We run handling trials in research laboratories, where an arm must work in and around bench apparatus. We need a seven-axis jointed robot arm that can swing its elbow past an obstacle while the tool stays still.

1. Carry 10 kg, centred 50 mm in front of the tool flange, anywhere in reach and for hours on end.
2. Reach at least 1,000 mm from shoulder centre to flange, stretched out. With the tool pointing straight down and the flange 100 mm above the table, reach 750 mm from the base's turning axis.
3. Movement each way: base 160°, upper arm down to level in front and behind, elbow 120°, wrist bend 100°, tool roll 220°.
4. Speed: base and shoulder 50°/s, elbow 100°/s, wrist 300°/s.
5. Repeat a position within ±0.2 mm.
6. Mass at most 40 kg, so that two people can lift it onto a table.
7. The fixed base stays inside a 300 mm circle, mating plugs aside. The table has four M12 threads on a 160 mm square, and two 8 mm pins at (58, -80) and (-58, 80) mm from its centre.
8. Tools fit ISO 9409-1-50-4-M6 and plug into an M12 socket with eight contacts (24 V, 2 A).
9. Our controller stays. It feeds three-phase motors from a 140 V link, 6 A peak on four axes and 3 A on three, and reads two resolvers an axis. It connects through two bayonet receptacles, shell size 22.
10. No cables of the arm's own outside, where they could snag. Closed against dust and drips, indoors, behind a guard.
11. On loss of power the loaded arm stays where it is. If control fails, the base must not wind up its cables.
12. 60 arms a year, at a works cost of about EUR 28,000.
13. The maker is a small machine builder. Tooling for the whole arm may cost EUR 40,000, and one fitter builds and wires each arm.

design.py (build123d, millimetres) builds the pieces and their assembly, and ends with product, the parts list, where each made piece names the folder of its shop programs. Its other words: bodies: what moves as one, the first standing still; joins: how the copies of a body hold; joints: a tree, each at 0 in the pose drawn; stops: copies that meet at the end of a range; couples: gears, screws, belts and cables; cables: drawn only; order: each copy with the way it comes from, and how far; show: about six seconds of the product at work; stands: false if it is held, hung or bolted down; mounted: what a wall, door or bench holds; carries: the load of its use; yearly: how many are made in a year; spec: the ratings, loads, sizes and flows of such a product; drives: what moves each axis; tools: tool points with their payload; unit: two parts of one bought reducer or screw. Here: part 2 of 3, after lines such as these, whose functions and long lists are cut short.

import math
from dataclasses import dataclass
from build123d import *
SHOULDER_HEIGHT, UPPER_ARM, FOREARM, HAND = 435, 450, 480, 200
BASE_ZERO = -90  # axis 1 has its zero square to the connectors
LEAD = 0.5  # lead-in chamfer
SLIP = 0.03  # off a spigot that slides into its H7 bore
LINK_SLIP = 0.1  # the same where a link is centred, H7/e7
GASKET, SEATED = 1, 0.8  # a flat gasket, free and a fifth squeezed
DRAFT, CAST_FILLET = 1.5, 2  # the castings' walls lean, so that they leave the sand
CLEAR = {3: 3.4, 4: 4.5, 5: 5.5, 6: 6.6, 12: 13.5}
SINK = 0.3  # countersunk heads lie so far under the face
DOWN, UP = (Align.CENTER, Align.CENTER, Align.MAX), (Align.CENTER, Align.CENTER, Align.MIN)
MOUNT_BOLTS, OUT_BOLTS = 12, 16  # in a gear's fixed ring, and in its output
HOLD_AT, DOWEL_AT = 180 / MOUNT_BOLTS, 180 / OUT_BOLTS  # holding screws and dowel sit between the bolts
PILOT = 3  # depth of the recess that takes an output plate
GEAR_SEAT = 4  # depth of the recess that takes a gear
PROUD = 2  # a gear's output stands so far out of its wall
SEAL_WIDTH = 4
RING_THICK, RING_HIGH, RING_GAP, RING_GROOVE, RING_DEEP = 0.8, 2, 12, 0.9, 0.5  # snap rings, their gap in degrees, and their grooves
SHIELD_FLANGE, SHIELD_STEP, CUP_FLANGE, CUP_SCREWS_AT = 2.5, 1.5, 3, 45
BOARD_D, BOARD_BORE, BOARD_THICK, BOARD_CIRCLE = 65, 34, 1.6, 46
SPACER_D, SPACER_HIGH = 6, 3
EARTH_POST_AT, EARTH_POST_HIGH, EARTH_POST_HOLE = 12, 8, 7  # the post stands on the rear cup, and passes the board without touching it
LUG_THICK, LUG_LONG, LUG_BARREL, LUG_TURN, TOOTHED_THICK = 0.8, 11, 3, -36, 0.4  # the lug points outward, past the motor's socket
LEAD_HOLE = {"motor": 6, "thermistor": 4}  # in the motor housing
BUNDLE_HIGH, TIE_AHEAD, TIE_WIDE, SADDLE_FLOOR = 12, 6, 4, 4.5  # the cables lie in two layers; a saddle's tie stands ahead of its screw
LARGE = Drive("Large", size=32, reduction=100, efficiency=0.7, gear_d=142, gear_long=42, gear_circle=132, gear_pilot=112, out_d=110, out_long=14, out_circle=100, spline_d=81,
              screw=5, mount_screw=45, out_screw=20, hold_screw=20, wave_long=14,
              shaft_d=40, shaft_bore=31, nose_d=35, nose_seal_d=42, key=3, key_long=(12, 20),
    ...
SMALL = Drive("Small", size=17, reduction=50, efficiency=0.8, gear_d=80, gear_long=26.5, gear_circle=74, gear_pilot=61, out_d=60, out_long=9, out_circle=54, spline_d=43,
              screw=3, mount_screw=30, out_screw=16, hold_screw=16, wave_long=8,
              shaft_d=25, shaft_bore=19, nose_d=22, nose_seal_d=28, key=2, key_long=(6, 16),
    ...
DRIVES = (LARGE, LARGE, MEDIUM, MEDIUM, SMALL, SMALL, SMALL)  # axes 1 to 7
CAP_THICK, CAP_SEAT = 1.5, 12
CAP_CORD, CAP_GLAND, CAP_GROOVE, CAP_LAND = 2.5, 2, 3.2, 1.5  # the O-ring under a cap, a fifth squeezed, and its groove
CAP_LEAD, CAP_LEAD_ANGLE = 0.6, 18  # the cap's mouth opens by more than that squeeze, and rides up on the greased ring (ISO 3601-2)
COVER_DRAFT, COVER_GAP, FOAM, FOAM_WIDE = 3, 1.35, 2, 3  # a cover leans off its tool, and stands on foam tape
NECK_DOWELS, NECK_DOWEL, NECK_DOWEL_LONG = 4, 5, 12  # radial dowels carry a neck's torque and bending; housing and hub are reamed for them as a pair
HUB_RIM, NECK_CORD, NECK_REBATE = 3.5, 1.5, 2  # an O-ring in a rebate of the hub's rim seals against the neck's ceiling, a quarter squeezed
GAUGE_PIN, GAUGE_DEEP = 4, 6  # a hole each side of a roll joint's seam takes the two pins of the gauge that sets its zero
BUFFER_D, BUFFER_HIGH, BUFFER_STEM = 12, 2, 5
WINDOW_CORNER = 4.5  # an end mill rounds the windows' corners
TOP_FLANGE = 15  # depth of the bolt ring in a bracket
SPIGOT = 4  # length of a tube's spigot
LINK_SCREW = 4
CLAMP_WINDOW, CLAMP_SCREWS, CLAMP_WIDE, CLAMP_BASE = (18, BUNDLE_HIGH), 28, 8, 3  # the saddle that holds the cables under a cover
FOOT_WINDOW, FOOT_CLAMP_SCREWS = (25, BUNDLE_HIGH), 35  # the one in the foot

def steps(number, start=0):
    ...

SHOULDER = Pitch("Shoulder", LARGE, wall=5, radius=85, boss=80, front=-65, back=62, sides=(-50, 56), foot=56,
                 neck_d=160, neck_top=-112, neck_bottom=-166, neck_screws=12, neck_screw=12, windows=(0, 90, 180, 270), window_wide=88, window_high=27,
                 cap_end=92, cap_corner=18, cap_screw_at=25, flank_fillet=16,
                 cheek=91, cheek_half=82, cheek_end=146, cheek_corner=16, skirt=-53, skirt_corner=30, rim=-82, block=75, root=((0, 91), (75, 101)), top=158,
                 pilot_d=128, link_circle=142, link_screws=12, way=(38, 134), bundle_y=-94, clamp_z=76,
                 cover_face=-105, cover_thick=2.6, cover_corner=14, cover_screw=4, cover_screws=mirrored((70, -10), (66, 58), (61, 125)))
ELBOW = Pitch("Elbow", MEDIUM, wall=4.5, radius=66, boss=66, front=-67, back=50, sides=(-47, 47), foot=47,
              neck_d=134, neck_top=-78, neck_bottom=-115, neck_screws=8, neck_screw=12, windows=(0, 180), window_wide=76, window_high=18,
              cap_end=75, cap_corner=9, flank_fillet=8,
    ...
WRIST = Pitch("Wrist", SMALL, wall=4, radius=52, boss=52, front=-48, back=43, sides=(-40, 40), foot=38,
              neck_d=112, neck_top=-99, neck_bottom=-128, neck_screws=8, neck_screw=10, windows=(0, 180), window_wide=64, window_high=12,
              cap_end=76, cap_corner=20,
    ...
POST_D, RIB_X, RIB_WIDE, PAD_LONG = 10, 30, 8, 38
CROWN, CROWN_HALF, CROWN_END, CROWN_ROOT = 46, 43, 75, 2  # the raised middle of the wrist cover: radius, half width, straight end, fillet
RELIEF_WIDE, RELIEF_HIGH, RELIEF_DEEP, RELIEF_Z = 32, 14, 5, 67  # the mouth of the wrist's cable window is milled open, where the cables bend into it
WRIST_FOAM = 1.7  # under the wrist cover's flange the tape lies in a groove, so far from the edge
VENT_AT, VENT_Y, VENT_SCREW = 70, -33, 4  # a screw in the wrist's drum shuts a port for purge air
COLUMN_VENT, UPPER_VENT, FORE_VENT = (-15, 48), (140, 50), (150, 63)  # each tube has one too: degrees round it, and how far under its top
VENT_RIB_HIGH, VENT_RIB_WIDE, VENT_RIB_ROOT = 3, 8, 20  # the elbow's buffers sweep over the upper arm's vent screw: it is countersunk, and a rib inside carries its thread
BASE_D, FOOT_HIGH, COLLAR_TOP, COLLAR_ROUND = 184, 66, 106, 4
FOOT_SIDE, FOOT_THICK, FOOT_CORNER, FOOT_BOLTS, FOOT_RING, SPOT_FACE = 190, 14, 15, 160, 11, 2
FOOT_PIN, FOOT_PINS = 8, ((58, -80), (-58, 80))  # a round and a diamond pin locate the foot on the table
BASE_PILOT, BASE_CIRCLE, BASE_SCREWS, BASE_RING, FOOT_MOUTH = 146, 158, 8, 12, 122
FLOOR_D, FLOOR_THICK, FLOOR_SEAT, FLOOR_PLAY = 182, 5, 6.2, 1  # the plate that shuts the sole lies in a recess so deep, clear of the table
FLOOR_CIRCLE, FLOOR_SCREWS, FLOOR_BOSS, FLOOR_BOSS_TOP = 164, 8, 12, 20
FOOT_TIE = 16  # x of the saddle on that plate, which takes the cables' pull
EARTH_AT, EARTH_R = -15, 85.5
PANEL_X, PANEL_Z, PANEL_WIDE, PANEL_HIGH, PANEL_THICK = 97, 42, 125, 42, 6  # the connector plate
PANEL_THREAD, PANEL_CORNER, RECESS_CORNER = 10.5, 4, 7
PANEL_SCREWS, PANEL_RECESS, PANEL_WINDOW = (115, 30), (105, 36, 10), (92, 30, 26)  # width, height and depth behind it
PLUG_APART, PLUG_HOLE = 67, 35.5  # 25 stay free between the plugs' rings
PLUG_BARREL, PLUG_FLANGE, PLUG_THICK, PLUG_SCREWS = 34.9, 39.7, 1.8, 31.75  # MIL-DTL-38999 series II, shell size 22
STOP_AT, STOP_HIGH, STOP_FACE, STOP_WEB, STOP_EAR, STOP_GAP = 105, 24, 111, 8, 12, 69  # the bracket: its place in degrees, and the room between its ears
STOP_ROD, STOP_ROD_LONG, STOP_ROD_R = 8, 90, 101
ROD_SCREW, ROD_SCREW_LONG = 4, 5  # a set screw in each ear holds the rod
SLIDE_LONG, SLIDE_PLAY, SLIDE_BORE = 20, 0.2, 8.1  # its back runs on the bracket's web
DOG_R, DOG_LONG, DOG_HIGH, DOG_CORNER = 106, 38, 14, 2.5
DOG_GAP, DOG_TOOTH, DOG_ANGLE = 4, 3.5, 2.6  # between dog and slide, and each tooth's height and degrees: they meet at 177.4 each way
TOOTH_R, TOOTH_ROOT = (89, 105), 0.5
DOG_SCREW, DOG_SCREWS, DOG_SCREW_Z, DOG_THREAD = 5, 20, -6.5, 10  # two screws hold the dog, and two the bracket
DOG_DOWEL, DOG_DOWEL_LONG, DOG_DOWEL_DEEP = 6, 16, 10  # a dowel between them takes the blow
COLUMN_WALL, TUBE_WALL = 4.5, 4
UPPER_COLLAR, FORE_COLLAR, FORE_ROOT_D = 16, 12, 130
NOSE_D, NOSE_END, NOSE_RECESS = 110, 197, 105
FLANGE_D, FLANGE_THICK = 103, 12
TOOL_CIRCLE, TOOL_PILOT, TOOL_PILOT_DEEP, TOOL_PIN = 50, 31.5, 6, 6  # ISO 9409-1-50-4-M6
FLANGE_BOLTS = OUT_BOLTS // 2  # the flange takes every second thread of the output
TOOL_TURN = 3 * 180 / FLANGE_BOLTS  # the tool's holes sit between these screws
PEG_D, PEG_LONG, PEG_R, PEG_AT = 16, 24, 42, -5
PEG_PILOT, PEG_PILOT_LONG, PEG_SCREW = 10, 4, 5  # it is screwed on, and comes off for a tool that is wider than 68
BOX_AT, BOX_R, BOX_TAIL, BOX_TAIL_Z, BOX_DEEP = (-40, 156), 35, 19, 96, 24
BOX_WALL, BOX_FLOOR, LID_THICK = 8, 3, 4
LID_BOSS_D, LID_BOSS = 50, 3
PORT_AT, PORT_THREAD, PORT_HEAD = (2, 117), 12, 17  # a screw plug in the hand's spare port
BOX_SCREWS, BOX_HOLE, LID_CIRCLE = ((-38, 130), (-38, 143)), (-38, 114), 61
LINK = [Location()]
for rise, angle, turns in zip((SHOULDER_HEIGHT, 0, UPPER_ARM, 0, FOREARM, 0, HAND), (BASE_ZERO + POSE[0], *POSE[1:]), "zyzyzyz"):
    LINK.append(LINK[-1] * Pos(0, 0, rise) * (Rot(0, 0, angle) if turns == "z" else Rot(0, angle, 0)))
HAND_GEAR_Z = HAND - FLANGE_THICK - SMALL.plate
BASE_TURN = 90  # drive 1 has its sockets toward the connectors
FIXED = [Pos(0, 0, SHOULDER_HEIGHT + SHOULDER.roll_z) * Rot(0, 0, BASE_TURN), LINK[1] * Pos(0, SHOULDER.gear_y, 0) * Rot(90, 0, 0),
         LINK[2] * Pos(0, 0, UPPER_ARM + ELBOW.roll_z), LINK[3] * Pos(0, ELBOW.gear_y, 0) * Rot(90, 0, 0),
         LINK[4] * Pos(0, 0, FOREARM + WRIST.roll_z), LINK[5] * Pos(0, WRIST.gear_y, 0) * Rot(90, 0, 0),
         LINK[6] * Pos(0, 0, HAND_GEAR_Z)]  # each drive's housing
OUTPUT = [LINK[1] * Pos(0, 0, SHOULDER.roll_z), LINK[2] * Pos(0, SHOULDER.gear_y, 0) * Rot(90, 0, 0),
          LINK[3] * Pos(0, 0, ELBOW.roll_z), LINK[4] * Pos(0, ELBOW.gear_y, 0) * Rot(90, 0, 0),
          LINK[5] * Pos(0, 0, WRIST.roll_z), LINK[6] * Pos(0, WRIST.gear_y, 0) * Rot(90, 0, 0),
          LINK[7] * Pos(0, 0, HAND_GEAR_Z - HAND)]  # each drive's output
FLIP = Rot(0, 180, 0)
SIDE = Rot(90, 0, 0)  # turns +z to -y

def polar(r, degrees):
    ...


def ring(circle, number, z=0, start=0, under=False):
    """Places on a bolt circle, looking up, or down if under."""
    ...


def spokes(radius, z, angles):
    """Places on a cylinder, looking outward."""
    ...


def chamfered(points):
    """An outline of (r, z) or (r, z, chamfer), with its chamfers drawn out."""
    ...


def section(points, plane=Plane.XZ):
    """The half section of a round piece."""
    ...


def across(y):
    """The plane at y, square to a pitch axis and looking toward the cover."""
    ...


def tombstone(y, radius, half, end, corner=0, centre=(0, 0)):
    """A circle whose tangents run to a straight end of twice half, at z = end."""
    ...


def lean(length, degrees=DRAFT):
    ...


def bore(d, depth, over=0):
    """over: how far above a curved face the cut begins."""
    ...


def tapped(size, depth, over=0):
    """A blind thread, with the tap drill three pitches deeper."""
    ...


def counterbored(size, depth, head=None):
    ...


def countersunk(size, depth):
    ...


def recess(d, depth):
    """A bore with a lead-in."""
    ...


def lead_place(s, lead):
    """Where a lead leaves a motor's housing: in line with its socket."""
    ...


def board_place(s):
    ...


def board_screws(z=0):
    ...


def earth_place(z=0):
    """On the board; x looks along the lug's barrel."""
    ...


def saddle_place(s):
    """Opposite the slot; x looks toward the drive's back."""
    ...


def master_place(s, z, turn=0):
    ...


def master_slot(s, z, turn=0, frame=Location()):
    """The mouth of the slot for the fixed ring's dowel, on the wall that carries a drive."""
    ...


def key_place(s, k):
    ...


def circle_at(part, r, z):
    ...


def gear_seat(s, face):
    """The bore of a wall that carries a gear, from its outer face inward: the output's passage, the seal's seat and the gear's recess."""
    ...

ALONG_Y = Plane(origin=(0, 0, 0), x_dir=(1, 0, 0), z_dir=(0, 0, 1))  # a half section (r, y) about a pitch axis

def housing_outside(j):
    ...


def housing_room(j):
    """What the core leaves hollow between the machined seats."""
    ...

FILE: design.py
def housing_bore(j):
    """The gear's wall as (r, y), from outside inward."""
    s = j.drive
    seat = [(r, -depth, *edge) for r, depth, *edge in gear_seat(s, -j.front)]
    end = j.front + s.wall + GEAR_SEAT
    return [(j.boss, j.front), *seat, (seat[-1][0], end, LEAD), (s.gear_d / 2 + 2, end)]


def cap_seat(j):
    return [(j.room, j.back - 1), (j.room, j.back + CAP_SEAT), (j.cap_seat_r, j.back + CAP_SEAT, LEAD), (j.cap_seat_r, j.back - 1)]


def neck_bore(j):
    return [(0, j.neck_bottom - 1), (j.hub_d / 2 + LEAD, j.neck_bottom - 1), (j.hub_d / 2 + LEAD, j.neck_bottom), (j.hub_d / 2, j.neck_bottom + LEAD),
            (j.hub_d / 2, j.ceiling), (0, j.ceiling)]


def cap_screw_places(j, radius):
    return [Pos(0, j.cap_screw_y, 0) * SIDE * p for p in spokes(radius, 0, j.cap_screws)]


def neck_pins(j, radius, z):
    return spokes(radius, z, j.dowels_at)


def gauge_place(j, z):
    return spokes(j.neck_d / 2, z, [j.gauge_at])


def dog_screws(r=None, face=DOG_R):
    """Where the screws of the stop's dog or bracket enter its face, or a cylinder of radius r behind it."""
    x = math.sqrt(r ** 2 - (DOG_SCREWS / 2) ** 2) if r else face
    return [Pos(x, side * DOG_SCREWS / 2, DOG_SCREW_Z) * Rot(0, 90, 0) for side in (1, -1)]


def dog_dowel(r):
    return spokes(r, DOG_SCREW_Z, [0])[0]


SEAM = SHOULDER.neck_bottom - 0.5
STOP = Rot(0, 0, STOP_AT) * Pos(0, 0, SHOULDER_HEIGHT + SEAM - DOG_GAP / 2)  # under the seam of axis 1
LUG = Rot(0, 0, STOP_AT - BASE_ZERO + 180) * Pos(0, 0, SEAM + DOG_GAP / 2) * Rot(180, 0, 0)  # the dog over it: opposite, with the axis at zero
VENT = Pos(0, VENT_Y, 0) * SIDE * spokes(WRIST.boss, 0, [VENT_AT])[0]


def housing(j):
    s = j.drive
    wall = chamfered(housing_bore(j))[1:]
    with BuildPart() as part:
        add(housing_outside(j))
        add(housing_room(j), mode=Mode.SUBTRACT)
        revolve(section(cap_seat(j), ALONG_Y), Axis.Y)
        revolve(section([(r, j.cap_ring_y + side * CAP_GROOVE / 2) for r, side in ((j.cap_ring_r, -1), (j.radius, -1), (j.radius, 1), (j.cap_ring_r, 1))], ALONG_Y),
                Axis.Y, mode=Mode.SUBTRACT)
        revolve(section([(0, j.front), *wall[:-1], (0, wall[-1][1])], ALONG_Y), Axis.Y, mode=Mode.SUBTRACT)
        revolve(section(neck_bore(j)), Axis.Z, mode=Mode.SUBTRACT)
        chamfer(circle_at(part, j.neck_d / 2, j.neck_bottom), LEAD)
        with Locations([SIDE * p for p in ring(s.gear_circle, MOUNT_BOLTS, -j.front)]):
            counterbored(s.screw, s.wall)
        extrude(master_slot(s, -j.front, frame=SIDE), -s.wall, mode=Mode.SUBTRACT)
        with Locations(cap_screw_places(j, j.radius - CAP_THICK)):
            bore(3, j.wall + 1, 1)
        with Locations(spokes(j.neck_d / 2, j.screw_z, steps(j.neck_screws))):
            countersunk(s.screw, j.wall + 1)
        with Locations(neck_pins(j, j.neck_d / 2, j.screw_z)):
            bore(NECK_DOWEL, j.wall + 1, 1)
        with Locations(gauge_place(j, j.screw_z)):
            bore(GAUGE_PIN, j.wall + 1, 1)
        if j is SHOULDER:
            with Locations([LUG * p for p in dog_screws(j.neck_d / 2)]):
                bore(CLEAR[DOG_SCREW], j.wall + 1, 1)
            with Locations(LUG * dog_dowel(j.neck_d / 2)):
                bore(DOG_DOWEL, j.wall + 1, 1)
        if j is WRIST:
            with Locations(VENT):
                bore(VENT_SCREW, j.boss - j.room + 1, 1)
        with BuildSketch(*[Plane(p) for p in spokes(j.neck_d / 2 + 1, sum(j.window_z) / 2, j.windows)]):
            RectangleRounded(j.window_z[1] - j.window_z[0], j.window_wide, WINDOW_CORNER)
        extrude(amount=-window_depth(j) - 1, mode=Mode.SUBTRACT)
    return part.part


def window_depth(j):
    return math.ceil(j.neck_d / 2 - math.sqrt(j.hub_d ** 2 - j.window_wide ** 2) / 2 + 0.5)


def make_shoulder_housing(): return housing(SHOULDER)
def make_elbow_housing(): return housing(ELBOW)
def make_wrist_housing(): return housing(WRIST)


def cap_mouth(j):
    """The lead-in for the O-ring as (r, z), from the rim inward."""
    inside = j.radius - CAP_THICK
    return [(inside + CAP_LEAD, j.cap_deep), (inside, j.cap_deep - CAP_LEAD / lean(1, CAP_LEAD_ANGLE))]


def cap(j):
    """Spun over a mandrel; it closes the drum on the motor's side. z = 0 is its end face, and the rim looks up."""
    with BuildPart() as part:
        Cylinder(j.radius, j.cap_deep, align=UP)
        fillet(part.edges().sort_by(Axis.Z)[0], j.cap_corner)
        offset(amount=-CAP_THICK, openings=part.faces().sort_by(Axis.Z)[-1])
        revolve(section([*cap_mouth(j), (j.radius - CAP_THICK, j.cap_deep)]), Axis.Z, mode=Mode.SUBTRACT)
        with Locations(spokes(j.radius, j.cap_end - j.cap_screw_y, j.cap_screws)):
            bore(CLEAR[3], CAP_THICK + 1, 1)
    return part.part


def make_shoulder_cap(): return cap(SHOULDER)
def make_elbow_cap(): return cap(ELBOW)
def make_wrist_cap(): return cap(WRIST)


def hub_section(j):
    """In the frame of the roll drive's output."""
    s = j.drive
    under, floor, top, rim = s.plate - PILOT, s.plate + s.floor, j.ceiling - j.roll_z, (j.hub_d - LINK_SLIP) / 2
    inside, wall, ledge = j.hub_d / 2 - HUB_RIM, j.neck_ring_d / 2, j.neck_ring_z - j.roll_z
    return [(s.boss_d / 2 + 1, floor, LEAD), (inside, floor), (inside, top, 0.3), (wall, top), (wall, ledge), (rim, ledge, 0.3), (rim, under, LEAD),
            (s.out_d / 2, under, LEAD), (s.out_d / 2, s.plate), (s.boss_d / 2 + 1, s.plate, LEAD)]


def hub_thread(j):
    return j.neck_screw + SINK - j.wall + 1.2


def hub_pin(j):
    return NECK_DOWEL_LONG + SINK - j.wall + 0.2


def hub(j):
    """Bolted to a roll drive's output, it carries the housing; its black rim shows in the neck's windows."""
    s = j.drive
    with BuildPart() as part:
        revolve(section(hub_section(j)), Axis.Z)
        with Locations(ring(s.out_circle, OUT_BOLTS, s.plate + s.floor)):
            bore(CLEAR[s.screw], s.floor)
        with Locations(ring(s.out_circle, 1, s.plate, DOWEL_AT, under=True)):
            bore(s.screw, s.dowel_hole)
        with Locations(spokes(j.hub_d / 2, j.screw_z - j.roll_z, steps(j.neck_screws))):
            tapped(s.screw, hub_thread(j), 1)
        with Locations(neck_pins(j, j.hub_d / 2, j.screw_z - j.roll_z)):
            bore(NECK_DOWEL, hub_pin(j), 1)
        if j is SHOULDER:
            with Locations([Pos(0, 0, -j.roll_z) * LUG * p for p in dog_screws(j.hub_d / 2)]):
                tapped(DOG_SCREW, DOG_THREAD, 1)
            with Locations(Pos(0, 0, -j.roll_z) * LUG * dog_dowel(j.hub_d / 2)):
                bore(DOG_DOWEL, DOG_DOWEL_DEEP - j.wall, 1)
    return part.part


def make_shoulder_hub(): return hub(SHOULDER)
def make_elbow_hub(): return hub(ELBOW)
def make_wrist_hub(): return hub(WRIST)


# ---------------------------------------------------------------- brackets and covers
def cheek_outline(j, y, inset=0):
    return tombstone(y, j.cheek - inset, j.cheek_half - inset, j.cheek_end - inset, j.cheek_corner - inset)


def block_outline(half_section, y):
    with BuildSketch(across(y)) as sketch:
        Polygon(*half_section, *[(-r, z) for r, z in half_section[:0:-1]], align=None)
    return sketch.sketch


def grown(half_section, by):
    """A block's half section, moved outward by so much; the last corner keeps its height."""
    lines = []
    for (r0, z0), (r1, z1) in zip(half_section, half_section[1:]):
        long = math.hypot(r1 - r0, z1 - z0)
        normal = ((z1 - z0) / long, (r0 - r1) / long)
        lines.append((*normal, normal[0] * r0 + normal[1] * z0 + by))
    lines = [(1, 0, 0), *lines, (0, 1, half_section[-1][1])]
    return [((c * e - b * f) / (a * e - b * d), (a * f - c * d) / (a * e - b * d)) for (a, b, c), (d, e, f) in zip(lines, lines[1:])]


def block(half_section, flat, parting=None):
    """Round on the far side, and square toward the cheek, up to y = flat; with a parting it has draft."""
    with BuildPart() as part:
        revolve(section([*half_section, (0, half_section[-1][1])]), Axis.Z, 180)
        if parting is None:
            extrude(block_outline(half_section, 0), -flat, dir=(0, -1, 0))
        else:
            widest = block_outline(grown(half_section, lean(parting)), parting)
            loft([block_outline(half_section, 0), widest], ruled=True)
            if flat < parting:
                loft([widest, block_outline(grown(half_section, lean(parting) - lean(flat - parting)), flat)], ruled=True)
    return part.part


def cast_pocket(outline, depth):
    """With draft, and a round corner at its floor."""
    with BuildPart() as part:
        extrude(outline, depth, taper=DRAFT)
        fillet(max(part.faces().filter_by(Plane.XZ), key=lambda f: abs(f.center().Y - outline.center().Y)).edges(), CAST_FILLET)
    return part.part


def post_top(j):
    return j.cover_face + j.cover_thick


def ribs(j):
    """The ends of each rib under a cover: from post to post, and beside the cables. They carry the arm's sideways bending."""
    posts = [spot for spot in j.cover_screws if spot[0] > 0]
    start = math.sqrt((j.drive.out_d / 2 + 7 + RIB_WIDE / 2) ** 2 - RIB_X ** 2)
    lines = [*zip(posts, posts[1:]), ((RIB_X, start), (RIB_X, posts[-1][1]))]
    return [(Vector(side * x0, z0), Vector(side * x1, z1)) for (x0, z0), (x1, z1) in lines for side in (1, -1)]


def bracket_outside(j, stock=0):
    """stock: what the casting has on the faces that are machined."""
    s = j.drive
    with BuildPart() as part:
        extrude(cheek_outline(j, j.parting), j.parting - j.rim + stock, taper=DRAFT)
        extrude(-cheek_outline(j, j.parting).face(), j.skirt - j.parting, taper=DRAFT)
        if j.skirt > j.inner:
            add(cast_pocket(tombstone(j.skirt, j.cheek - j.wall, j.block + 3, j.root[-1][1], j.skirt_corner), j.skirt - j.inner), mode=Mode.SUBTRACT)
        if j.rim < j.floor_y:
            add(cast_pocket(-cheek_outline(j, j.rim - stock, j.wall).face(), j.floor_y - j.rim + stock), mode=Mode.SUBTRACT)
        add(block([*j.root, (j.block, j.top + stock)], -j.block, j.parting))
        if j.rim < j.floor_y:
            with BuildSketch(across(j.floor_y)):
                Circle(s.out_d / 2 + 4)
            extrude(amount=j.floor_y - j.seat_y + stock, taper=10)
            for start, end in ribs(j):
                with BuildSketch(across(j.floor_y)):
                    SlotCenterPoint((start + end) / 2, end, RIB_WIDE)
                extrude(amount=j.floor_y - post_top(j) - 2, taper=2)
            with BuildSketch(across(j.floor_y)):
                with Locations((0, j.clamp_z)):
                    Rectangle(PAD_LONG, CLAMP_WIDE + 1.5)
            extrude(amount=j.floor_y - j.clamp_y + stock, taper=3)
            with BuildSketch(across(j.floor_y)):
                with Locations(*j.cover_screws):
                    Circle(POST_D / 2 + 1)
            extrude(amount=j.floor_y - post_top(j) + stock, taper=2)
    return part.part


def bracket_room(j, stock=0):
    """The block's hollow, its mouth and the cables' window."""
    inside = [p for p in grown([*j.root, (j.block, j.top + 1)], -j.wall) if p[1] < j.top - TOP_FLANGE - 1]
    under, mouth = j.top - TOP_FLANGE, j.pilot_d / 2 - 2
    if inside[-1][0] < j.block - j.wall - 0.01:
        slope = (j.root[-1][0] - j.root[-2][0]) / (j.root[-1][1] - j.root[-2][1])
        inside.append((mouth - 1, inside[-1][1] + (mouth - 1 - inside[-1][0]) / slope))
    inside.append((inside[-1][0], under))
    (wide, high), (_, low), (r, z) = j.way, inside[0], inside[1]
    flat = max(j.inner, j.wall - j.block) + 1
    with BuildPart() as part:
        add(block(inside, flat))
        with Locations((0, 0, under - 1)):
            Cylinder(mouth, TOP_FLANGE + 1 + stock, align=UP)
        window = block_outline([(0, low + 1), (wide / 2, low + 1 + (z - low) * wide / 2 / r), (wide / 2, high)], flat + 1)
        extrude(window, flat + 1 - j.floor_y + stock, dir=(0, -1, 0))
    return part.part


def clamp_place(j):
    return Pos(0, j.clamp_y, j.clamp_z) * SIDE


def window_relief(j):
    with BuildSketch(across(j.rim)) as sketch:
        with Locations((0, RELIEF_Z)):
            SlotOverall(RELIEF_WIDE, RELIEF_HIGH)
    return sketch.sketch


def link_screw_places(j, z):
    return ring(j.link_circle, j.link_screws, z, 180 / j.link_screws)


def link_dowel_place(j, z):
    return ring(j.link_circle, 1, z, 90 if j.link_screws % 4 == 0 else 0)


def zero_place(j):
    return SIDE * master_place(j.drive, -j.floor_y)[0]


def buffer_places(j):
    return [Pos(side * j.buffer[0], 0, j.buffer[1]) * Rot(0, side * j.buffer[2], 0) for side in (1, -1) if j.buffer]


def foam_band(j, y):
    """Where the tape lies along a cover's edge."""
    edge, inset = cheek_outline(j, y).face().outer_wire(), WRIST_FOAM if j is WRIST else lean(j.parting - j.rim) + 0.3
    return Face(edge.offset_2d(-inset), [edge.offset_2d(-inset - FOAM_WIDE)])


PORT = Pos(PORT_AT[0], -WRIST.block, PORT_AT[1]) * SIDE


def bracket(j):
    s = j.drive
    with BuildPart() as part:
        add(bracket_outside(j))
        add(bracket_room(j), mode=Mode.SUBTRACT)
        with Locations(Pos(0, j.inner, 0) * SIDE * FLIP):
            recess(s.out_d, PILOT)
            bore(s.boss_d + 2, PILOT + s.floor)
        with Locations([SIDE * p for p in ring(s.out_circle, OUT_BOLTS, -j.seat_y)]):
            bore(CLEAR[s.screw], s.floor)
        with Locations([SIDE * p for p in ring(s.out_circle, 1, -j.plate_y, DOWEL_AT, under=True)]):
            bore(s.screw, s.dowel_hole)
        with Locations(zero_place(j)):
            bore(s.screw, j.inner - j.floor_y)
        if j.buffer:
            with Locations(buffer_places(j)):
                bore(BUFFER_STEM, j.wall + 1, 1)
        if j.rim < j.floor_y:
            with Locations([Pos(x, post_top(j), z) * SIDE for x, z in j.cover_screws]):
                tapped(j.cover_screw, 9)
        else:
            with Locations([Pos(x, j.rim, z) * SIDE for x, z in j.cover_screws]):
                tapped(j.cover_screw, 6)
            extrude(foam_band(j, j.rim), COVER_GAP, dir=(0, 1, 0), mode=Mode.SUBTRACT)
        with Locations([clamp_place(j) * p for p in ring(CLAMP_SCREWS, 2)]):
            tapped(3, 6)
        with Locations((0, 0, j.top)):
            recess(j.pilot_d, SPIGOT + 1)
        with Locations(link_screw_places(j, j.top)):
            tapped(LINK_SCREW, 10)
        with Locations(link_dowel_place(j, j.top)):
            bore(LINK_SCREW, 7)
        if j is WRIST:
            extrude(window_relief(j), -RELIEF_DEEP, mode=Mode.SUBTRACT)
            with Locations([Pos(x, -j.block, z) * SIDE for x, z in BOX_SCREWS]):
                bore(3, 8)
            with Locations(Pos(BOX_HOLE[0], -j.block, BOX_HOLE[1]) * SIDE):
                bore(10, 8)
            with Locations(PORT):
                bore(PORT_THREAD, 8)
    return part.part


def make_shoulder_bracket(): return bracket(SHOULDER)
def make_elbow_bracket(): return bracket(ELBOW)
def make_wrist_bracket(): return bracket(WRIST)


def cover_form(j, inset):
    """A cover's drawn shape: its outside, or with an inset the room under it."""
    start = j.rim - (0 if j is WRIST else COVER_GAP)
    shrink = inset + lean(j.parting - j.rim)
    with BuildPart() as part:
        outline = tombstone(start, CROWN - inset, CROWN_HALF - inset, CROWN_END - inset, j.cover_corner + 2 - inset) if j is WRIST else \
            tombstone(start, j.cheek - shrink, j.cheek_half - shrink, j.cheek_end - shrink, j.cover_corner + 2 - inset)
        extrude(outline, start - j.cover_face - inset, taper=COVER_DRAFT)
        fillet(part.faces().sort_by(Axis.Y)[0].edges(), j.cover_corner - inset)
        if j is WRIST:
            extrude(cheek_outline(j, j.rim + inset, 0.5 - inset), j.cover_thick)
            flange = max(part.faces().filter_by(Plane.XZ), key=lambda f: len(f.inner_wires()))
            fillet(flange.inner_wires()[0].edges(), CROWN_ROOT + inset)
    return part.part


def cover_seat(j):
    """Where the cover screws' heads bear."""
    return j.rim - j.cover_thick if j is WRIST else j.cover_face


def cover(j):
    with BuildPart() as part:
        add(cover_form(j, 0))
        add(cover_form(j, j.cover_thick), mode=Mode.SUBTRACT)
        with Locations([Pos(x, cover_seat(j), z) * SIDE for x, z in j.cover_screws]):
            bore(CLEAR[j.cover_screw], j.cover_thick)
    return part.part


def gasket(j):
    """Foam tape along a cover's edge, a third squeezed."""
    with BuildPart() as part:
        extrude(foam_band(j, j.rim + COVER_GAP - FOAM if j is WRIST else j.rim - COVER_GAP), FOAM, dir=(0, 1, 0))
    return part.part


def cable_clamp(wide, high, screws):
    with BuildPart() as part:
        with BuildSketch(Plane.XZ):
            Rectangle(screws + 8, CLAMP_BASE, align=(Align.CENTER, Align.MIN))
            with Locations((0, CLAMP_BASE + high / 2)):
                RectangleRounded(wide + 3, high + 3, 2.5)
                RectangleRounded(wide, high, 1, mode=Mode.SUBTRACT)
        extrude(amount=CLAMP_WIDE / 2, both=True)
        with Locations(ring(screws, 2, CLAMP_BASE)):
            bore(CLEAR[3], CLAMP_BASE)
    return part.part


def make_shoulder_cover(): return cover(SHOULDER)
def make_elbow_cover(): return cover(ELBOW)
def make_wrist_cover(): return cover(WRIST)


# ---------------------------------------------------------------- base and tubes
def tube_head(j, top, inside):
    """The end of a tube that carries a roll drive, from the outer edge to the cast wall of radius inside."""
    s = j.drive
    end = top - s.wall - GEAR_SEAT
    return [(j.neck_d / 2, top, LEAD), *gear_seat(s, top), ((s.gear_d + LINK_SLIP) / 2, end, LEAD), (s.gear_d / 2 + 2, end), (inside, end - (inside - s.gear_d / 2))]


COLUMN_TOP = SHOULDER_HEIGHT + SHOULDER.tube_top
UPPER_TOP = UPPER_ARM + ELBOW.tube_top
FORE_TOP = FOREARM + WRIST.tube_top
COLUMN_GAUGE = Rot(0, 0, BASE_ZERO) * gauge_place(SHOULDER, COLUMN_TOP - GAUGE_DEEP)[0]


def tube_vent(vent, top, top_d, taper=0):
    """Square to a tube's wall, which widens downward by taper."""
    angle, under = vent
    return spokes(top_d / 2 + taper * under, top - under, [angle])[0] * Rot(0, -math.degrees(math.atan(taper)), 0)


COLUMN_PORT = tube_vent(COLUMN_VENT, COLUMN_TOP, SHOULDER.neck_d)


def column_section():
    outside, inside, collar = SHOULDER.neck_d / 2, SHOULDER.neck_d / 2 - COLUMN_WALL, BASE_D / 2
    return [(BASE_PILOT / 2, FOOT_HIGH, LEAD), (collar, FOOT_HIGH, 1), (collar, COLLAR_TOP), (outside, COLLAR_TOP),
            *tube_head(SHOULDER, COLUMN_TOP, inside), (inside, COLLAR_TOP - 7, 2), (collar - 5, COLLAR_TOP - 7, 2),
            (collar - 5, FOOT_HIGH + BASE_RING, 2), (BASE_PILOT / 2, FOOT_HIGH + BASE_RING)]


def make_column():
    with BuildPart() as part:
        revolve(section(column_section()), Axis.Z)
        fillet(circle_at(part, BASE_D / 2, COLLAR_TOP), COLLAR_ROUND)
        with Locations(ring(LARGE.gear_circle, MOUNT_BOLTS, COLUMN_TOP)):
            counterbored(LARGE.screw, LARGE.wall)
        extrude(master_slot(LARGE, COLUMN_TOP, BASE_TURN), -LARGE.wall, mode=Mode.SUBTRACT)
        with Locations(COLUMN_GAUGE):
            bore(GAUGE_PIN, GAUGE_DEEP, 1)
        with Locations([STOP * p for p in dog_screws(SHOULDER.neck_d / 2)]):
            tapped(DOG_SCREW, DOG_THREAD, 1)
        with Locations(STOP * dog_dowel(SHOULDER.neck_d / 2)):
            bore(DOG_DOWEL, DOG_DOWEL_DEEP, 1)
        with Locations(COLUMN_PORT):
            bore(VENT_SCREW, COLUMN_WALL + 1, 1)
        with Locations(ring(BASE_CIRCLE, BASE_SCREWS, FOOT_HIGH, 180 / BASE_SCREWS, under=True)):
            bore(6, BASE_RING)
        with Locations(ring(BASE_CIRCLE, 1, FOOT_HIGH, 180, under=True)):
            bore(6, 8)
        with Locations(ring(2 * EARTH_R, 1, COLLAR_TOP, EARTH_AT)):
            tapped(5, 9)
    return part.part


# The stop's pieces have their origin on axis 1. The stretched arm with 10 kg, and the motor's rotor, bring 17 J at full speed. One spring takes that
# in 8 mm with 5 kN, which is 490 N m at the gear and 200 MPa at the teeth's roots; teeth, rod and dowels bear twice that.
STOP_FLOOR = SHOULDER.neck_d / 2 + STOP_WEB


def saddle_outline(face, long, z=0):
    """A block whose back lies on the column or the neck."""
    with BuildSketch(Plane.XY.offset(z)) as sketch:
        with Locations((face, 0)):
            Rectangle(face / 2, long, align=(Align.MAX, Align.CENTER))
        chamfer(sketch.vertices().group_by(Axis.X)[-1], DOG_CORNER)
        Circle(SHOULDER.neck_d / 2, mode=Mode.SUBTRACT)
    return sketch.sketch


def dog_outline():
    return saddle_outline(DOG_R, DOG_LONG)


def stop_outline():
    return saddle_outline(STOP_FACE, STOP_GAP + 2 * STOP_EAR)


def slide_outline():
    with BuildSketch() as sketch:
        with Locations((STOP_FACE, 0)):
            Rectangle(STOP_FACE - STOP_FLOOR - SLIDE_PLAY, SLIDE_LONG, align=(Align.MAX, Align.CENTER))
    return sketch.sketch


def dog_tooth(z=0):
    """Its flanks are radial, so that the two teeth meet flat."""
    with BuildSketch(Plane.XY.offset(z)) as sketch:
        Polygon(*[(TOOTH_R[end], side * lean(TOOTH_R[end], DOG_ANGLE / 2)) for end, side in ((0, -1), (1, -1), (1, 1), (0, 1))], align=None)
    return sketch.sketch


def toothed(outline, high):
    with BuildPart() as part:
        extrude(outline, -high)
        extrude(dog_tooth(), DOG_TOOTH)
        fillet(next(face for face in part.faces() if face.inner_wires()).inner_wires()[0].edges(), TOOTH_ROOT)
    return part.part


def rod_place(y):
    """On the stop's rod, looking toward +y."""
    return Pos(STOP_ROD_R, y, -STOP_HIGH / 2) * Rot(-90, 0, 0)


def rod_screws(x=STOP_FACE):
    return [Pos(x, side * (STOP_GAP + STOP_EAR) / 2, -STOP_HIGH / 2) * Rot(0, 90, 0) for side in (1, -1)]


def stop_fixing(face):
    """The holes for two screws and a dowel, from the face at that x."""
    with Locations(dog_screws(face=face)):
        counterbored(DOG_SCREW, face - SHOULDER.neck_d / 2 + 2)
    with Locations(dog_dowel(face)):
        bore(DOG_DOWEL, face - SHOULDER.neck_d / 2 + 1)


def make_stop_dog():
    with BuildPart() as part:
        add(toothed(dog_outline(), DOG_HIGH))
        stop_fixing(DOG_R)
    return part.part


def make_stop_slide():
    with BuildPart() as part:
        add(toothed(slide_outline(), STOP_HIGH))
        with Locations(rod_place(SLIDE_LONG / 2)):
            bore(SLIDE_BORE, SLIDE_LONG)
    return part.part


def make_stop_bracket():
    with BuildPart() as part:
        extrude(stop_outline(), -STOP_HIGH)
        with Locations((STOP_FLOOR, 0, 0)):
            Box(STOP_FACE - STOP_FLOOR, STOP_GAP, STOP_HIGH, align=(Align.MIN, Align.CENTER, Align.MAX), mode=Mode.SUBTRACT)
        stop_fixing(STOP_FLOOR)
        with Locations(rod_place(STOP_GAP / 2 + STOP_EAR)):
            bore(STOP_ROD, STOP_GAP + 2 * STOP_EAR)
        with Locations(rod_screws()):
            bore(ROD_SCREW, STOP_FACE - STOP_ROD_R)
    return part.part


def vent_rib(above, top):
    """The ring rib inside the upper arm's tube, from the top down. The forearm's has none."""
    inside, z = above.neck_d / 2 - TUBE_WALL, top - UPPER_VENT[1]
    crest = inside - VENT_RIB_HIGH
    return [(inside, z + VENT_RIB_ROOT / 2), (crest, z + VENT_RIB_WIDE / 2), (crest, z - VENT_RIB_WIDE / 2), (inside, z - VENT_RIB_ROOT / 2)] if above is ELBOW else []

def arm_tube_section(below, above, collar, root_d, top):
    """In the frame of its link: it stands on the bracket of the joint below, and carries the roll drive of the joint above."""
    foot, spigot = below.top, (below.pilot_d - LINK_SLIP) / 2
    inside = root_d / 2 - TUBE_WALL
    return [(spigot - 4, foot - SPIGOT), (spigot, foot - SPIGOT, LEAD), (spigot, foot), (below.block, foot, LEAD), (below.block, foot + collar, LEAD),
            (root_d / 2, foot + collar), *tube_head(above, top, above.neck_d / 2 - TUBE_WALL), *vent_rib(above, top),
            (inside, foot + collar + 6), (spigot - 4, foot + collar - 4)]


UPPER_TUBE = (SHOULDER, ELBOW, UPPER_COLLAR, ELBOW.neck_d, UPPER_TOP)
FORE_TUBE = (ELBOW, WRIST, FORE_COLLAR, FORE_ROOT_D, FORE_TOP)


def arm_port(below, above, collar, root_d, top):
    return tube_vent(UPPER_VENT if above is ELBOW else FORE_VENT, top, above.neck_d, (root_d - above.neck_d) / 2 / (top - below.top - collar))


def arm_tube(below, above, collar, root_d, top):
    s = above.drive
    with BuildPart() as part:
        revolve(section(arm_tube_section(below, above, collar, root_d, top)), Axis.Z)
        with Locations(ring(s.gear_circle, MOUNT_BOLTS, top)):
            counterbored(s.screw, s.wall)
        extrude(master_slot(s, top), -s.wall, mode=Mode.SUBTRACT)
        with Locations(gauge_place(above, top - GAUGE_DEEP)):
            bore(GAUGE_PIN, GAUGE_DEEP, 1)
        with Locations(arm_port(below, above, collar, root_d, top)):
            bore(VENT_SCREW, TUBE_WALL + VENT_RIB_HIGH + 1.5, 1)
            if above is ELBOW:
                countersunk(VENT_SCREW, SINK)
        with Locations(link_screw_places(below, below.top + collar)):
            bore(CLEAR[LINK_SCREW], collar)
        with Locations([p * FLIP for p in link_dowel_place(below, below.top)]):
            bore(LINK_SCREW, 7)
    return part.part


def make_upper_arm_tube(): return arm_tube(*UPPER_TUBE)
def make_forearm_tube(): return arm_tube(*FORE_TUBE)


PANEL = Pos(PANEL_X, 0, PANEL_Z) * Rot(0, 90, 0) * Rot(0, 0, 90)  # x along its width, z outward
FLOOR = Pos(0, 0, FLOOR_SEAT - SEATED - FLOOR_THICK)  # the middle of the floor plate's underside
FOOT_CLAMP = Pos(FOOT_TIE, 0, FLOOR_THICK) * Rot(0, 0, 90)  # on the floor plate


def grid(wide, high, z=0):
    return [Pos(x * wide / 2, y * high / 2, z) for x in (1, -1) for y in (1, -1)]


def panel_opening(size):
    """The recess for the receptacles and the window for their cables have one lower edge."""
    with BuildSketch(Plane(PANEL)) as sketch:
        with Locations((0, (size[1] - PANEL_RECESS[1]) / 2)):
            RectangleRounded(*size[:2], RECESS_CORNER)
    return sketch.sketch


def foot_outside(stock=0):
    with BuildPart() as part:
        with BuildSketch(Plane.XY.offset(-stock)):
            RectangleRounded(FOOT_SIDE, FOOT_SIDE, FOOT_CORNER)
        extrude(amount=FOOT_THICK + stock, taper=DRAFT)
        with BuildSketch(Plane.XY.offset(1)):
            Circle(BASE_D / 2 + 0.5)
        extrude(amount=FOOT_HIGH - 1 + stock, taper=1)
        with BuildSketch(Plane.XY.offset(-stock)):
            with Locations((PANEL_X + stock + 2, 0)):
                Rectangle(50, PANEL_WIDE + 6, align=(Align.MAX, Align.CENTER))
        extrude(amount=FOOT_HIGH - 3 + stock, taper=DRAFT)
    return part.part


def foot_room(stock=0):
    under = FOOT_HIGH - FOOT_RING
    with BuildPart() as part:
        with BuildSketch(Plane.XY.offset(-stock)):
            Circle(BASE_D / 2 - 4.5)
        extrude(amount=under + stock, taper=1)
        fillet(part.edges().sort_by(Axis.Z)[-1], CAST_FILLET)
        Cylinder(FOOT_MOUTH / 2, FOOT_HIGH + SPIGOT + stock, align=UP)
        with BuildSketch(Plane.XY.offset(FLOOR_SEAT - stock)):
            with PolarLocations(FLOOR_CIRCLE / 2 + FLOOR_BOSS / 2, FLOOR_SCREWS):
                SlotCenterToCenter(FLOOR_BOSS, FLOOR_BOSS)
        extrude(amount=FLOOR_BOSS_TOP - FLOOR_SEAT + stock, mode=Mode.SUBTRACT)
    return part.part


def make_foot():
    """Bolted to the table; it carries the column and the connectors."""
    with BuildPart() as part:
        add(foot_outside())
        revolve(section([(0, FOOT_HIGH), (0, FOOT_HIGH + SPIGOT), ((BASE_PILOT - LINK_SLIP) / 2, FOOT_HIGH + SPIGOT, LEAD), ((BASE_PILOT - LINK_SLIP) / 2, FOOT_HIGH)]), Axis.Z)
        add(foot_room(), mode=Mode.SUBTRACT)
        split(bisect_by=Plane.YZ.offset(PANEL_X), keep=Keep.BOTTOM)
        for size in (PANEL_RECESS, PANEL_WINDOW):
            extrude(panel_opening(size), -size[2], mode=Mode.SUBTRACT)
        with Locations([PANEL * p for p in grid(*PANEL_SCREWS)]):
            tapped(4, PANEL_THREAD)
        with Locations(FLIP):
            recess(FLOOR_D + FLOOR_PLAY, FLOOR_SEAT)
        with Locations(ring(FLOOR_CIRCLE, FLOOR_SCREWS, FLOOR_SEAT, under=True)):
            tapped(4, 8)
        with Locations(grid(FOOT_BOLTS, FOOT_BOLTS, FOOT_THICK)):
            bore(CLEAR[12], FOOT_THICK)
            bore(24, SPOT_FACE)
        with Locations([(*at, FOOT_THICK) for at in FOOT_PINS]):
            bore(FOOT_PIN, FOOT_THICK)
        with Locations(ring(BASE_CIRCLE, BASE_SCREWS, FOOT_HIGH - FOOT_RING, 180 / BASE_SCREWS, under=True)):
            bore(CLEAR[6], BASE_RING)
            bore(11, SPOT_FACE)
        with Locations(ring(BASE_CIRCLE, 1, FOOT_HIGH, 180)):
            bore(6, 6.5)
    return part.part


def make_floor_plate():
    with BuildPart() as part:
        Cylinder(FLOOR_D / 2, FLOOR_THICK, align=UP)
        with Locations(ring(FLOOR_CIRCLE, FLOOR_SCREWS, under=True)):
            countersunk(4, FLOOR_THICK)
        with Locations([FOOT_CLAMP * p for p in ring(FOOT_CLAMP_SCREWS, 2)]):
            bore(3, FLOOR_THICK)
    return part.part


def make_floor_gasket():
    with BuildPart() as part:
        with BuildSketch():
            Circle(FLOOR_D / 2)
            Circle(FLOOR_CIRCLE / 2 - FLOOR_BOSS / 2, mode=Mode.SUBTRACT)
            with PolarLocations(FLOOR_CIRCLE / 2, FLOOR_SCREWS):
                Circle(CLEAR[4] / 2, mode=Mode.SUBTRACT)
        extrude(amount=GASKET)
    return part.part


def make_plate_gasket():
    with BuildPart() as part:
        with BuildSketch():
            RectangleRounded(PANEL_WIDE, PANEL_HIGH, PANEL_CORNER)
            RectangleRounded(*PANEL_RECESS[:2], RECESS_CORNER, mode=Mode.SUBTRACT)
            with Locations(grid(*PANEL_SCREWS)):
                Circle(CLEAR[4] / 2, mode=Mode.SUBTRACT)
        extrude(amount=GASKET)
    return part.part


PLATE = PANEL * Pos(0, 0, SEATED)  # the connector plate, on its gasket
PLUGS = [Pos(side * PLUG_APART / 2, 0, PANEL_THICK + SEATED) for side in (-1, 1)]  # power, signal; each on its gasket


def make_connector_plate():
    with BuildPart() as part:
        with BuildSketch():
            RectangleRounded(PANEL_WIDE, PANEL_HIGH, PANEL_CORNER)
            with Locations(grid(*PANEL_SCREWS)):
                Circle(CLEAR[4] / 2, mode=Mode.SUBTRACT)
            with GridLocations(PLUG_APART, 0, 2, 1):
                Circle(PLUG_HOLE / 2, mode=Mode.SUBTRACT)
                with Locations(grid(PLUG_SCREWS, PLUG_SCREWS)):
                    Circle(1.5, mode=Mode.SUBTRACT)
        extrude(amount=PANEL_THICK)
    return part.part


def plug_flange(hole=0):
    with BuildSketch() as sketch:
        RectangleRounded(PLUG_FLANGE, PLUG_FLANGE, 3)
        with Locations(grid(PLUG_SCREWS, PLUG_SCREWS)):
            Circle(CLEAR[3] / 2, mode=Mode.SUBTRACT)
        if hole:
            Circle(hole / 2, mode=Mode.SUBTRACT)
    return sketch.sketch


def receptacle_gasket():
    with BuildPart() as part:
        extrude(plug_flange(PLUG_HOLE), GASKET)
    return part.part


def receptacle():
    with BuildPart() as part:
        extrude(plug_flange(), PLUG_THICK)
        barrel = PLUG_BARREL / 2
        revolve(section([(0, -14), (barrel, -14, LEAD), (barrel, 12, LEAD), (barrel - 1.5, 12), (barrel - 1.5, 4), (0, 4)]), Axis.Z)
    return part.part


# ---------------------------------------------------------------- hand
NOSE_FACE = HAND_GEAR_Z - PROUD
PEG = ring(2 * PEG_R, 1, 0, PEG_AT)[0]


def nose_section():
    spigot, foot = (WRIST.pilot_d - LINK_SLIP) / 2, WRIST.top
    return [((SMALL.gear_d + LINK_SLIP) / 2, foot - SPIGOT, LEAD), (spigot, foot - SPIGOT, LEAD), (spigot, foot), (NOSE_D / 2, foot, LEAD), (NOSE_D / 2, NOSE_END, 1),
            (NOSE_RECESS / 2, NOSE_END, LEAD), (NOSE_RECESS / 2, NOSE_FACE), *gear_seat(SMALL, NOSE_FACE)]


def make_nose_ring():
    with BuildPart() as part:
        revolve(section(nose_section()), Axis.Z)
        with Locations(ring(SMALL.gear_circle, MOUNT_BOLTS, NOSE_FACE)):
            counterbored(SMALL.screw, SMALL.wall)
        extrude(master_slot(SMALL, NOSE_FACE), -SMALL.wall, mode=Mode.SUBTRACT)
        with Locations(link_screw_places(WRIST, NOSE_FACE)):
            counterbored(LINK_SCREW, NOSE_FACE - WRIST.top)
        with Locations([p * FLIP for p in link_dowel_place(WRIST, WRIST.top)]):
            bore(LINK_SCREW, 7)
    return part.part


def tool_flange_section():
    """z = 0 is the tool face."""
    under, passage = -FLANGE_THICK - PILOT + 0.5, SMALL.boss_d / 2 + 1
    return [(TOOL_PILOT / 2, 0, LEAD), (FLANGE_D / 2, 0, 1), (FLANGE_D / 2, under, LEAD), (SMALL.out_d / 2, under, LEAD), (SMALL.out_d / 2, -FLANGE_THICK),
            (passage, -FLANGE_THICK, LEAD), (passage, -TOOL_PILOT_DEEP), (TOOL_PILOT / 2, -TOOL_PILOT_DEEP)]


def make_tool_flange():
    """Its threads, pin hole and recess are those of ISO 9409-1-50-4-M6."""
    with BuildPart() as part:
        revolve(section(tool_flange_section()), Axis.Z)
        with Locations(ring(SMALL.out_circle, FLANGE_BOLTS)):
            counterbored(SMALL.screw, FLANGE_THICK, FLANGE_THICK - SMALL.floor)
        with Locations(ring(SMALL.out_circle, 1, -FLANGE_THICK, DOWEL_AT, under=True)):
            bore(SMALL.screw, 5)
        with Locations(ring(TOOL_CIRCLE, 4, 0, TOOL_TURN)):
            bore(6, FLANGE_THICK)
        with Locations(ring(TOOL_CIRCLE, 1, 0, TOOL_TURN + 45)):
            bore(TOOL_PIN, FLANGE_THICK)
        with Locations(master_place(SMALL, 0)):
            bore(SMALL.screw, FLANGE_THICK + PILOT)
        with Locations(PEG):
            bore(PEG_PILOT, PEG_PILOT_LONG + 0.5)
            bore(PEG_SCREW, FLANGE_THICK + PILOT)
    return part.part


def peg_section():
    pilot = (PEG_PILOT - SLIP) / 2
    return [(0, PEG_LONG), (PEG_D / 2, PEG_LONG, 2), (PEG_D / 2, 0, 0.3), (pilot, 0), (pilot, -PEG_PILOT_LONG, LEAD), (0, -PEG_PILOT_LONG)]


def make_locating_peg():
    with BuildPart() as part:
        revolve(section(peg_section()), Axis.Z)
        with Locations((0, 0, PEG_LONG)):
            counterbored(PEG_SCREW, PEG_LONG + PEG_PILOT_LONG)
    return part.part


def box_outline(y, inset=0):
    return tombstone(y, BOX_R - inset, BOX_TAIL - inset, BOX_TAIL_Z - BOX_AT[1] + inset, 7, BOX_AT)


BOX_TOP = -WRIST.block - BOX_DEEP
LID_TOP = Pos(BOX_AT[0], BOX_TOP - LID_THICK - LID_BOSS, BOX_AT[1]) * SIDE
LID_SCREWS = [(BOX_AT[0] + x, BOX_AT[1] + z) for x, z in (polar(LID_CIRCLE / 2, a) for a in steps(3, 90))] + [(BOX_AT[0], BOX_TAIL_Z + BOX_WALL / 2)]
LID = Pos(0, -SEATED, 0)  # the lid stands on its gasket


def make_tool_box():
    """Houses the tool's connector, beside the hand."""
    with BuildPart() as part:
        extrude(box_outline(-WRIST.block), BOX_DEEP, dir=(0, -1, 0))
        extrude(box_outline(BOX_TOP, BOX_WALL), BOX_DEEP - BOX_FLOOR, dir=(0, 1, 0), mode=Mode.SUBTRACT)
        with Locations([Pos(x, BOX_TOP, z) * SIDE for x, z in LID_SCREWS]):
            tapped(3, 8)
        with Locations([Pos(x, -WRIST.block - BOX_FLOOR, z) * SIDE for x, z in BOX_SCREWS]):
            bore(CLEAR[3], BOX_FLOOR)
        with Locations(Pos(BOX_HOLE[0], -WRIST.block - BOX_FLOOR, BOX_HOLE[1]) * SIDE):
            bore(10, BOX_FLOOR)
    return part.part


def make_tool_box_lid():
    with BuildPart() as part:
        extrude(box_outline(BOX_TOP), LID_THICK, dir=(0, -1, 0))
        with Locations(LID_TOP):
            Cylinder(LID_BOSS_D / 2, LID_BOSS, align=DOWN)
        chamfer(part.edges().sort_by(Axis.Y)[0], LID_BOSS / 2)
        with Locations([Pos(x, BOX_TOP - LID_THICK, z) * SIDE for x, z in LID_SCREWS]):
            countersunk(3, LID_THICK)
        with Locations(LID_TOP):
            bore(12, LID_THICK + LID_BOSS)
    return part.part


def make_lid_gasket():
    with BuildPart() as part:
        extrude(box_outline(BOX_TOP), GASKET, dir=(0, -1, 0))
        extrude(box_outline(BOX_TOP, BOX_WALL), GASKET, dir=(0, -1, 0), mode=Mode.SUBTRACT)
        with Locations([Pos(x, BOX_TOP - GASKET, z) * SIDE for x, z in LID_SCREWS]):
            bore(CLEAR[3], GASKET)
    return part.part


def tool_socket():
    with BuildPart() as part:
        with BuildSketch():
            RegularPolygon(8, 6, major_radius=False)
        extrude(amount=3)
        revolve(section([(0, -5), (6, -5, LEAD), (6, 0), (7, 0), (7, 6, LEAD), (5.5, 6), (5.5, 3.5), (0, 3.5)]), Axis.Z)
    return part.part


# ---------------------------------------------------------------- where each copy sits, what holds it, and the order of assembly
BODY = ["base", "shoulder", "upper arm", "elbow", "forearm", "wrist", "hand", "flange"]
AXIS = ["base roll", "shoulder pitch", "upper arm roll", "elbow pitch", "forearm roll", "wrist pitch", "flange roll"]
PLACES, BODIES, JOINS, MOTORS, GEARS = {}, {name: [] for name in BODY}, [], [], []
Z, BACK = (0, 0, 1), (0, 0, -1)


def fit(piece, body, frame, places=None):
    """Notes copies of a piece on a body, and gives their names."""
    known = PLACES.setdefault(piece, [])
    names = [f"{piece}-{len(known) + k + 1}" for k in range(len(places or [frame]))]
    known += [frame * place for place in places] if places else [frame]
    BODIES.setdefault(body, []).extend(names)
    return names


def point(frame, *at):
    return [round(v, 3) for v in (frame * Pos(*at)).position]


def way(frame, direction):
    return [round(v, 6) for v in (frame * Pos(*direction)).position - frame.position]


def put(names, frame, direction, travel):
    return {"put": names, "from": way(frame, direction), "travel": travel}


def group(name, members, frame, direction, travel):
    return [{"group": name, "steps": members}, put(["@" + name], frame, direction, travel)]


def held(names, by, how):
    # "press" also names the light drive fit of a dowel (m6), and rubber that is pushed into its hole
    JOINS.extend([name, by[0], how] for name in names)
    return names


def radial(piece, body, frame, places, pressed_in=None):
    """Screws, or pins and plugs, that each go in along their own spoke."""
    names = fit(piece, body, frame, places)
    if pressed_in:
        held(names, pressed_in, "press")
    return [put([name], frame * place, Z, 35) for name, place in zip(names, places)]


def build_drive(k):
    """The steps that build the drive of axis k + 1 on the bench. Its bonded seats and the output's dowel take anaerobic retaining compound."""
    s, at, out, n = DRIVES[k], FIXED[k], OUTPUT[k], k + 1
    still, fast, slow = BODY[k], f"rotor {n}", BODY[k + 1]

    def part(kind, body, frame=at, places=None):
        return fit(f"{s.name} {kind}", body, frame, places)

    def retained(kind, body, frame, z, on, side, travel=12):
        return put(held(part(kind, body, frame * Pos(0, 0, z)), on, "snap"), at, side, travel)

    def keyed(kind, end):
        return radial(f"{s.name} {kind} key", fast, at, [key_place(s, end)], shaft)

    case, shaft, end, cup = part("motor housing", still), part("rotor shaft", fast), part("shield", still), part("rear cup", still)
    windings, magnets = held(part("stator", still), case, "glue"), held(part("rotor", fast), shaft, "glue")
    seats = [Pos(0, 0, s.web_z), Pos(0, 0, s.shield_z - s.bearing_wide)]
    inner, outer = held(part("bearing inner ring", fast, at, seats), shaft, "press"), part("bearing outer ring", still, at, seats)
    held(outer[:1], case, "glue")
    wave, spline, output = held(part("wave generator", fast), shaft, "press"), part("gear ring", still), part("gear output", slow, out)
    plate = part("output plate", slow, out)
    tube = held(part("cable tube", slow, out), plate, "glue")
    board, squeeze = at * board_place(s), 0.25 * s.cord
    circuit, lug = fit("Junction board", still, board), EARTH_POST_HIGH - SPACER_HIGH
    MOTORS.append(windings + magnets)
    GEARS.append(wave + output)
    return [
        {"put": case},
        put(held(part("shaft seal", still, at * Pos(0, 0, s.seal_z)), case, "press"), at, Z, 10),
        put(windings, at, BACK, 55),
        *(step for name in LEAD_HOLE for step in radial(f"{name.capitalize()} grommet", still, at, [lead_place(s, name)], case)),
        *group(f"rotor {n}", [{"put": shaft}, put(magnets, at, BACK, 85), put([inner[0], outer[0]], at, Z, 60),
                              retained("bearing ring", fast, at, s.bearing_z, shaft, Z, 50), put([inner[1], outer[1]], at, BACK, 50),
                              *keyed("rear", 1)], at, BACK, 100),
        *group(f"brake {n}", [{"put": end}, put(part("wave washer", still), at, Z, 12), put(part("brake", still) + part("brake disc", fast), at, BACK, 10),
                              put(fit("Brake screw", still, at, ring(s.brake_circle, 3, s.shield_z - SINK, 30)), at, Z, 20)], at, BACK, 50),
        put(part("motor resolver rotor", fast), at, BACK, 15),
        retained("shaft ring", fast, at, s.resolver_back[0] - RING_THICK, shaft, BACK),
        *keyed("front", 0),
        put(wave, at, Z, 30),
        retained("shaft ring", fast, at, s.wave_ring, shaft, Z),
        *group(f"gear {n}", [{"put": spline + output}, put(part("back O-ring", still, at, [Pos(0, 0, squeeze - s.gear_long)]), at, BACK, 8),
                             put(part("front O-ring", slow, out, [Pos(0, 0, -squeeze)]), at, Z, 8),
                             put(held(part("ring dowel", still, at, master_place(s, s.screw - s.out_long - s.ring_dowel)), spline, "press"), at, Z, 25),
                             put(held(part("output dowel", slow, out, ring(s.out_circle, 1, s.plate + s.screw - s.dowel_long, DOWEL_AT)), output, "glue"), at, Z, 25)],
               at, Z, 55),
        put(part("holding screw", still, at, ring(s.gear_circle, 2, -s.gear_long - s.flange, HOLD_AT, under=True)), at, BACK, 55),
        *group(f"output {n}", [{"put": plate}, put(held(part("nose seal", slow, out * Pos(0, 0, s.nose_seal_z) * FLIP), plate, "press"), at, BACK, 10),
                               put(tube, at, BACK, 15)], at, Z, 150),
        put(part("output resolver rotor", slow, out), at, BACK, 20),
        retained("tube ring", slow, out, s.resolver_back[1] - RING_THICK, tube, BACK),
        *group(f"resolvers {n}", [{"put": cup}, put(held(part("tube bush", still), cup, "press"), at, BACK, 10),
                                  put(held(part("output resolver stator", still), cup, "glue"), at, Z, 50),
                                  put(held(part("motor resolver stator", still), cup, "glue"), at, Z, 40)], at, BACK, 55),
        put(fit("Cup screw", still, at, ring(s.motor_circle, 4, s.cup_z - CUP_FLANGE, CUP_SCREWS_AT, under=True)), at, BACK, 60),
        put(fit("Earth post", still, board * earth_place(-SPACER_HIGH)), at, BACK, 12),
        *group(f"board {n}", [{"put": circuit}, put(held(fit("Board spacer", still, board, board_screws(-SPACER_HIGH)), circuit, "solder"), at, Z, 5)], at, BACK, 12),
        put(fit("Board screw", still, board, board_screws(BOARD_THICK)), at, BACK, 15),
        put(fit("Earth lug", still, board * earth_place(lug)), at, BACK, 5),
        put(fit("Lug washer", still, board * earth_place(lug + LUG_THICK)), at, BACK, 5),
        put(fit("Lug screw", still, board * earth_place(lug + LUG_THICK + TOOTHED_THICK)), at, BACK, 12),
        *(radial(f"{s.name} cable saddle", still, at, [saddle_place(s)]) +
          radial("Saddle screw", still, at, [saddle_place(s) * Pos(0, 0, SADDLE_FLOOR - SINK)]) if k % 2 else [])]


def mount_drive(k, carrier, travel):
    """The drive goes into the link that carries it from behind, and is screwed from the front."""
    s, at = DRIVES[k], FIXED[k]
    return [{"put": carrier},
            put(held(fit(f"{s.name} output seal", BODY[k], at * Pos(0, 0, SEAL_WIDTH - s.out_long) * FLIP), carrier, "press"), at, BACK, travel),
            *group(f"drive {k + 1}", build_drive(k), at, BACK, travel + 20),
            put(fit(f"{s.name} mounting screw", BODY[k], at, ring(s.gear_circle, MOUNT_BOLTS, -PROUD - s.screw - 0.5)), at, Z, 65)]


def output_screws(k, number=OUT_BOLTS):
    s = DRIVES[k]
    return put(fit(f"{s.name} output screw", BODY[k + 1], OUTPUT[k], ring(s.out_circle, number, s.plate + s.floor)), OUTPUT[k], Z, 70)


def pitch_joint(j, k):
    """From the output of roll drive k + 1 to the dowel in the bracket. Housing and hub come as a numbered pair: their dowel holes were drilled and
    reamed through both at once, with the hub on the neck's ceiling and the neck screws tight, so the dowels find them in line."""
    low, high = LINK[k + 1], LINK[k + 2]
    bracket_copy, hub_copy = fit(f"{j.name} bracket", BODY[k + 2], high), fit(f"{j.name} hub", BODY[k + 1], OUTPUT[k])
    return [put(hub_copy, low, Z, 20),
            output_screws(k),
            put(fit(f"{j.name} neck O-ring", BODY[k + 1], low * Pos(0, 0, j.neck_ring_z + NECK_CORD / 2)), low, Z, 5),
            *group(f"{j.name} joint", mount_drive(k + 1, fit(f"{j.name} housing", BODY[k + 1], low), 150), low, Z, 60),
            *radial("Neck dowel", BODY[k + 1], low, neck_pins(j, j.neck_d / 2 - SINK - NECK_DOWEL_LONG, j.screw_z), hub_copy),
            *radial(f"{j.name} neck screw", BODY[k + 1], low, spokes(j.neck_d / 2 - SINK, j.screw_z, steps(j.neck_screws))),
            put(bracket_copy, high, (0, -1, 0), 190),
            *(radial("Buffer", BODY[k + 2], high, buffer_places(j), bracket_copy) if j.buffer else []),
            output_screws(k + 1),
            put(held(fit("Link dowel", BODY[k + 2], high, link_dowel_place(j, j.top - 7)), bracket_copy, "press"), high, Z, 15)]


def next_link(j, k, piece, screw_piece, screw_z, travel):
    """The tube or ring with roll drive k + 1 goes on the bracket of j."""
    return [*group(piece.lower(), mount_drive(k, fit(piece, BODY[k], LINK[k]), travel), LINK[k], Z, 110),
            put(fit(screw_piece, BODY[k], LINK[k], link_screw_places(j, screw_z)), LINK[k], Z, 40)]


def closing(j, k):
    """Plug, cap and cover go on last, when the zero is set and the cables are plugged in and tied."""
    low, high, side = LINK[k + 1], LINK[k + 2], (0, -1, 0)
    lid, tape, clamp = fit(f"{j.name} cover", BODY[k + 2], high), fit(f"{j.name} gasket", BODY[k + 2], high), high * clamp_place(j)
    return [put(fit(f"{j.name} cap O-ring", BODY[k + 1], low * Pos(0, j.cap_ring_y, 0) * SIDE), low, (0, 1, 0), 10),
            put(fit(f"{j.name} cap", BODY[k + 1], low * Pos(0, j.cap_end, 0) * SIDE), low, (0, 1, 0), 40),
            *radial("Cap screw", BODY[k + 1], low, cap_screw_places(j, j.radius)),
            put(held(fit(f"{j.name} zero plug", BODY[k + 2], high * zero_place(j)), [f"{j.name} bracket-1"], "press"), high, side, 30),
            put(fit("Cable clamp", BODY[k + 2], clamp), high, side, 25),
            put(fit("Clamp screw", BODY[k + 2], clamp, ring(CLAMP_SCREWS, 2, CLAMP_BASE)), high, side, 30),
            *([put(held(tape, ["Wrist bracket-1"], "glue"), high, side, 5), put(lid, high, side, 35)] if j is WRIST else
              group(f"{j.name} cover", [{"put": lid}, put(held(tape, lid, "glue"), high, (0, 1, 0), 5)], high, side, 35)),
            put(fit("Wrist cover screw" if j is WRIST else "Cover screw", BODY[k + 2], high, [Pos(x, cover_seat(j), z) * SIDE for x, z in j.cover_screws]),
                high, side, 30)]
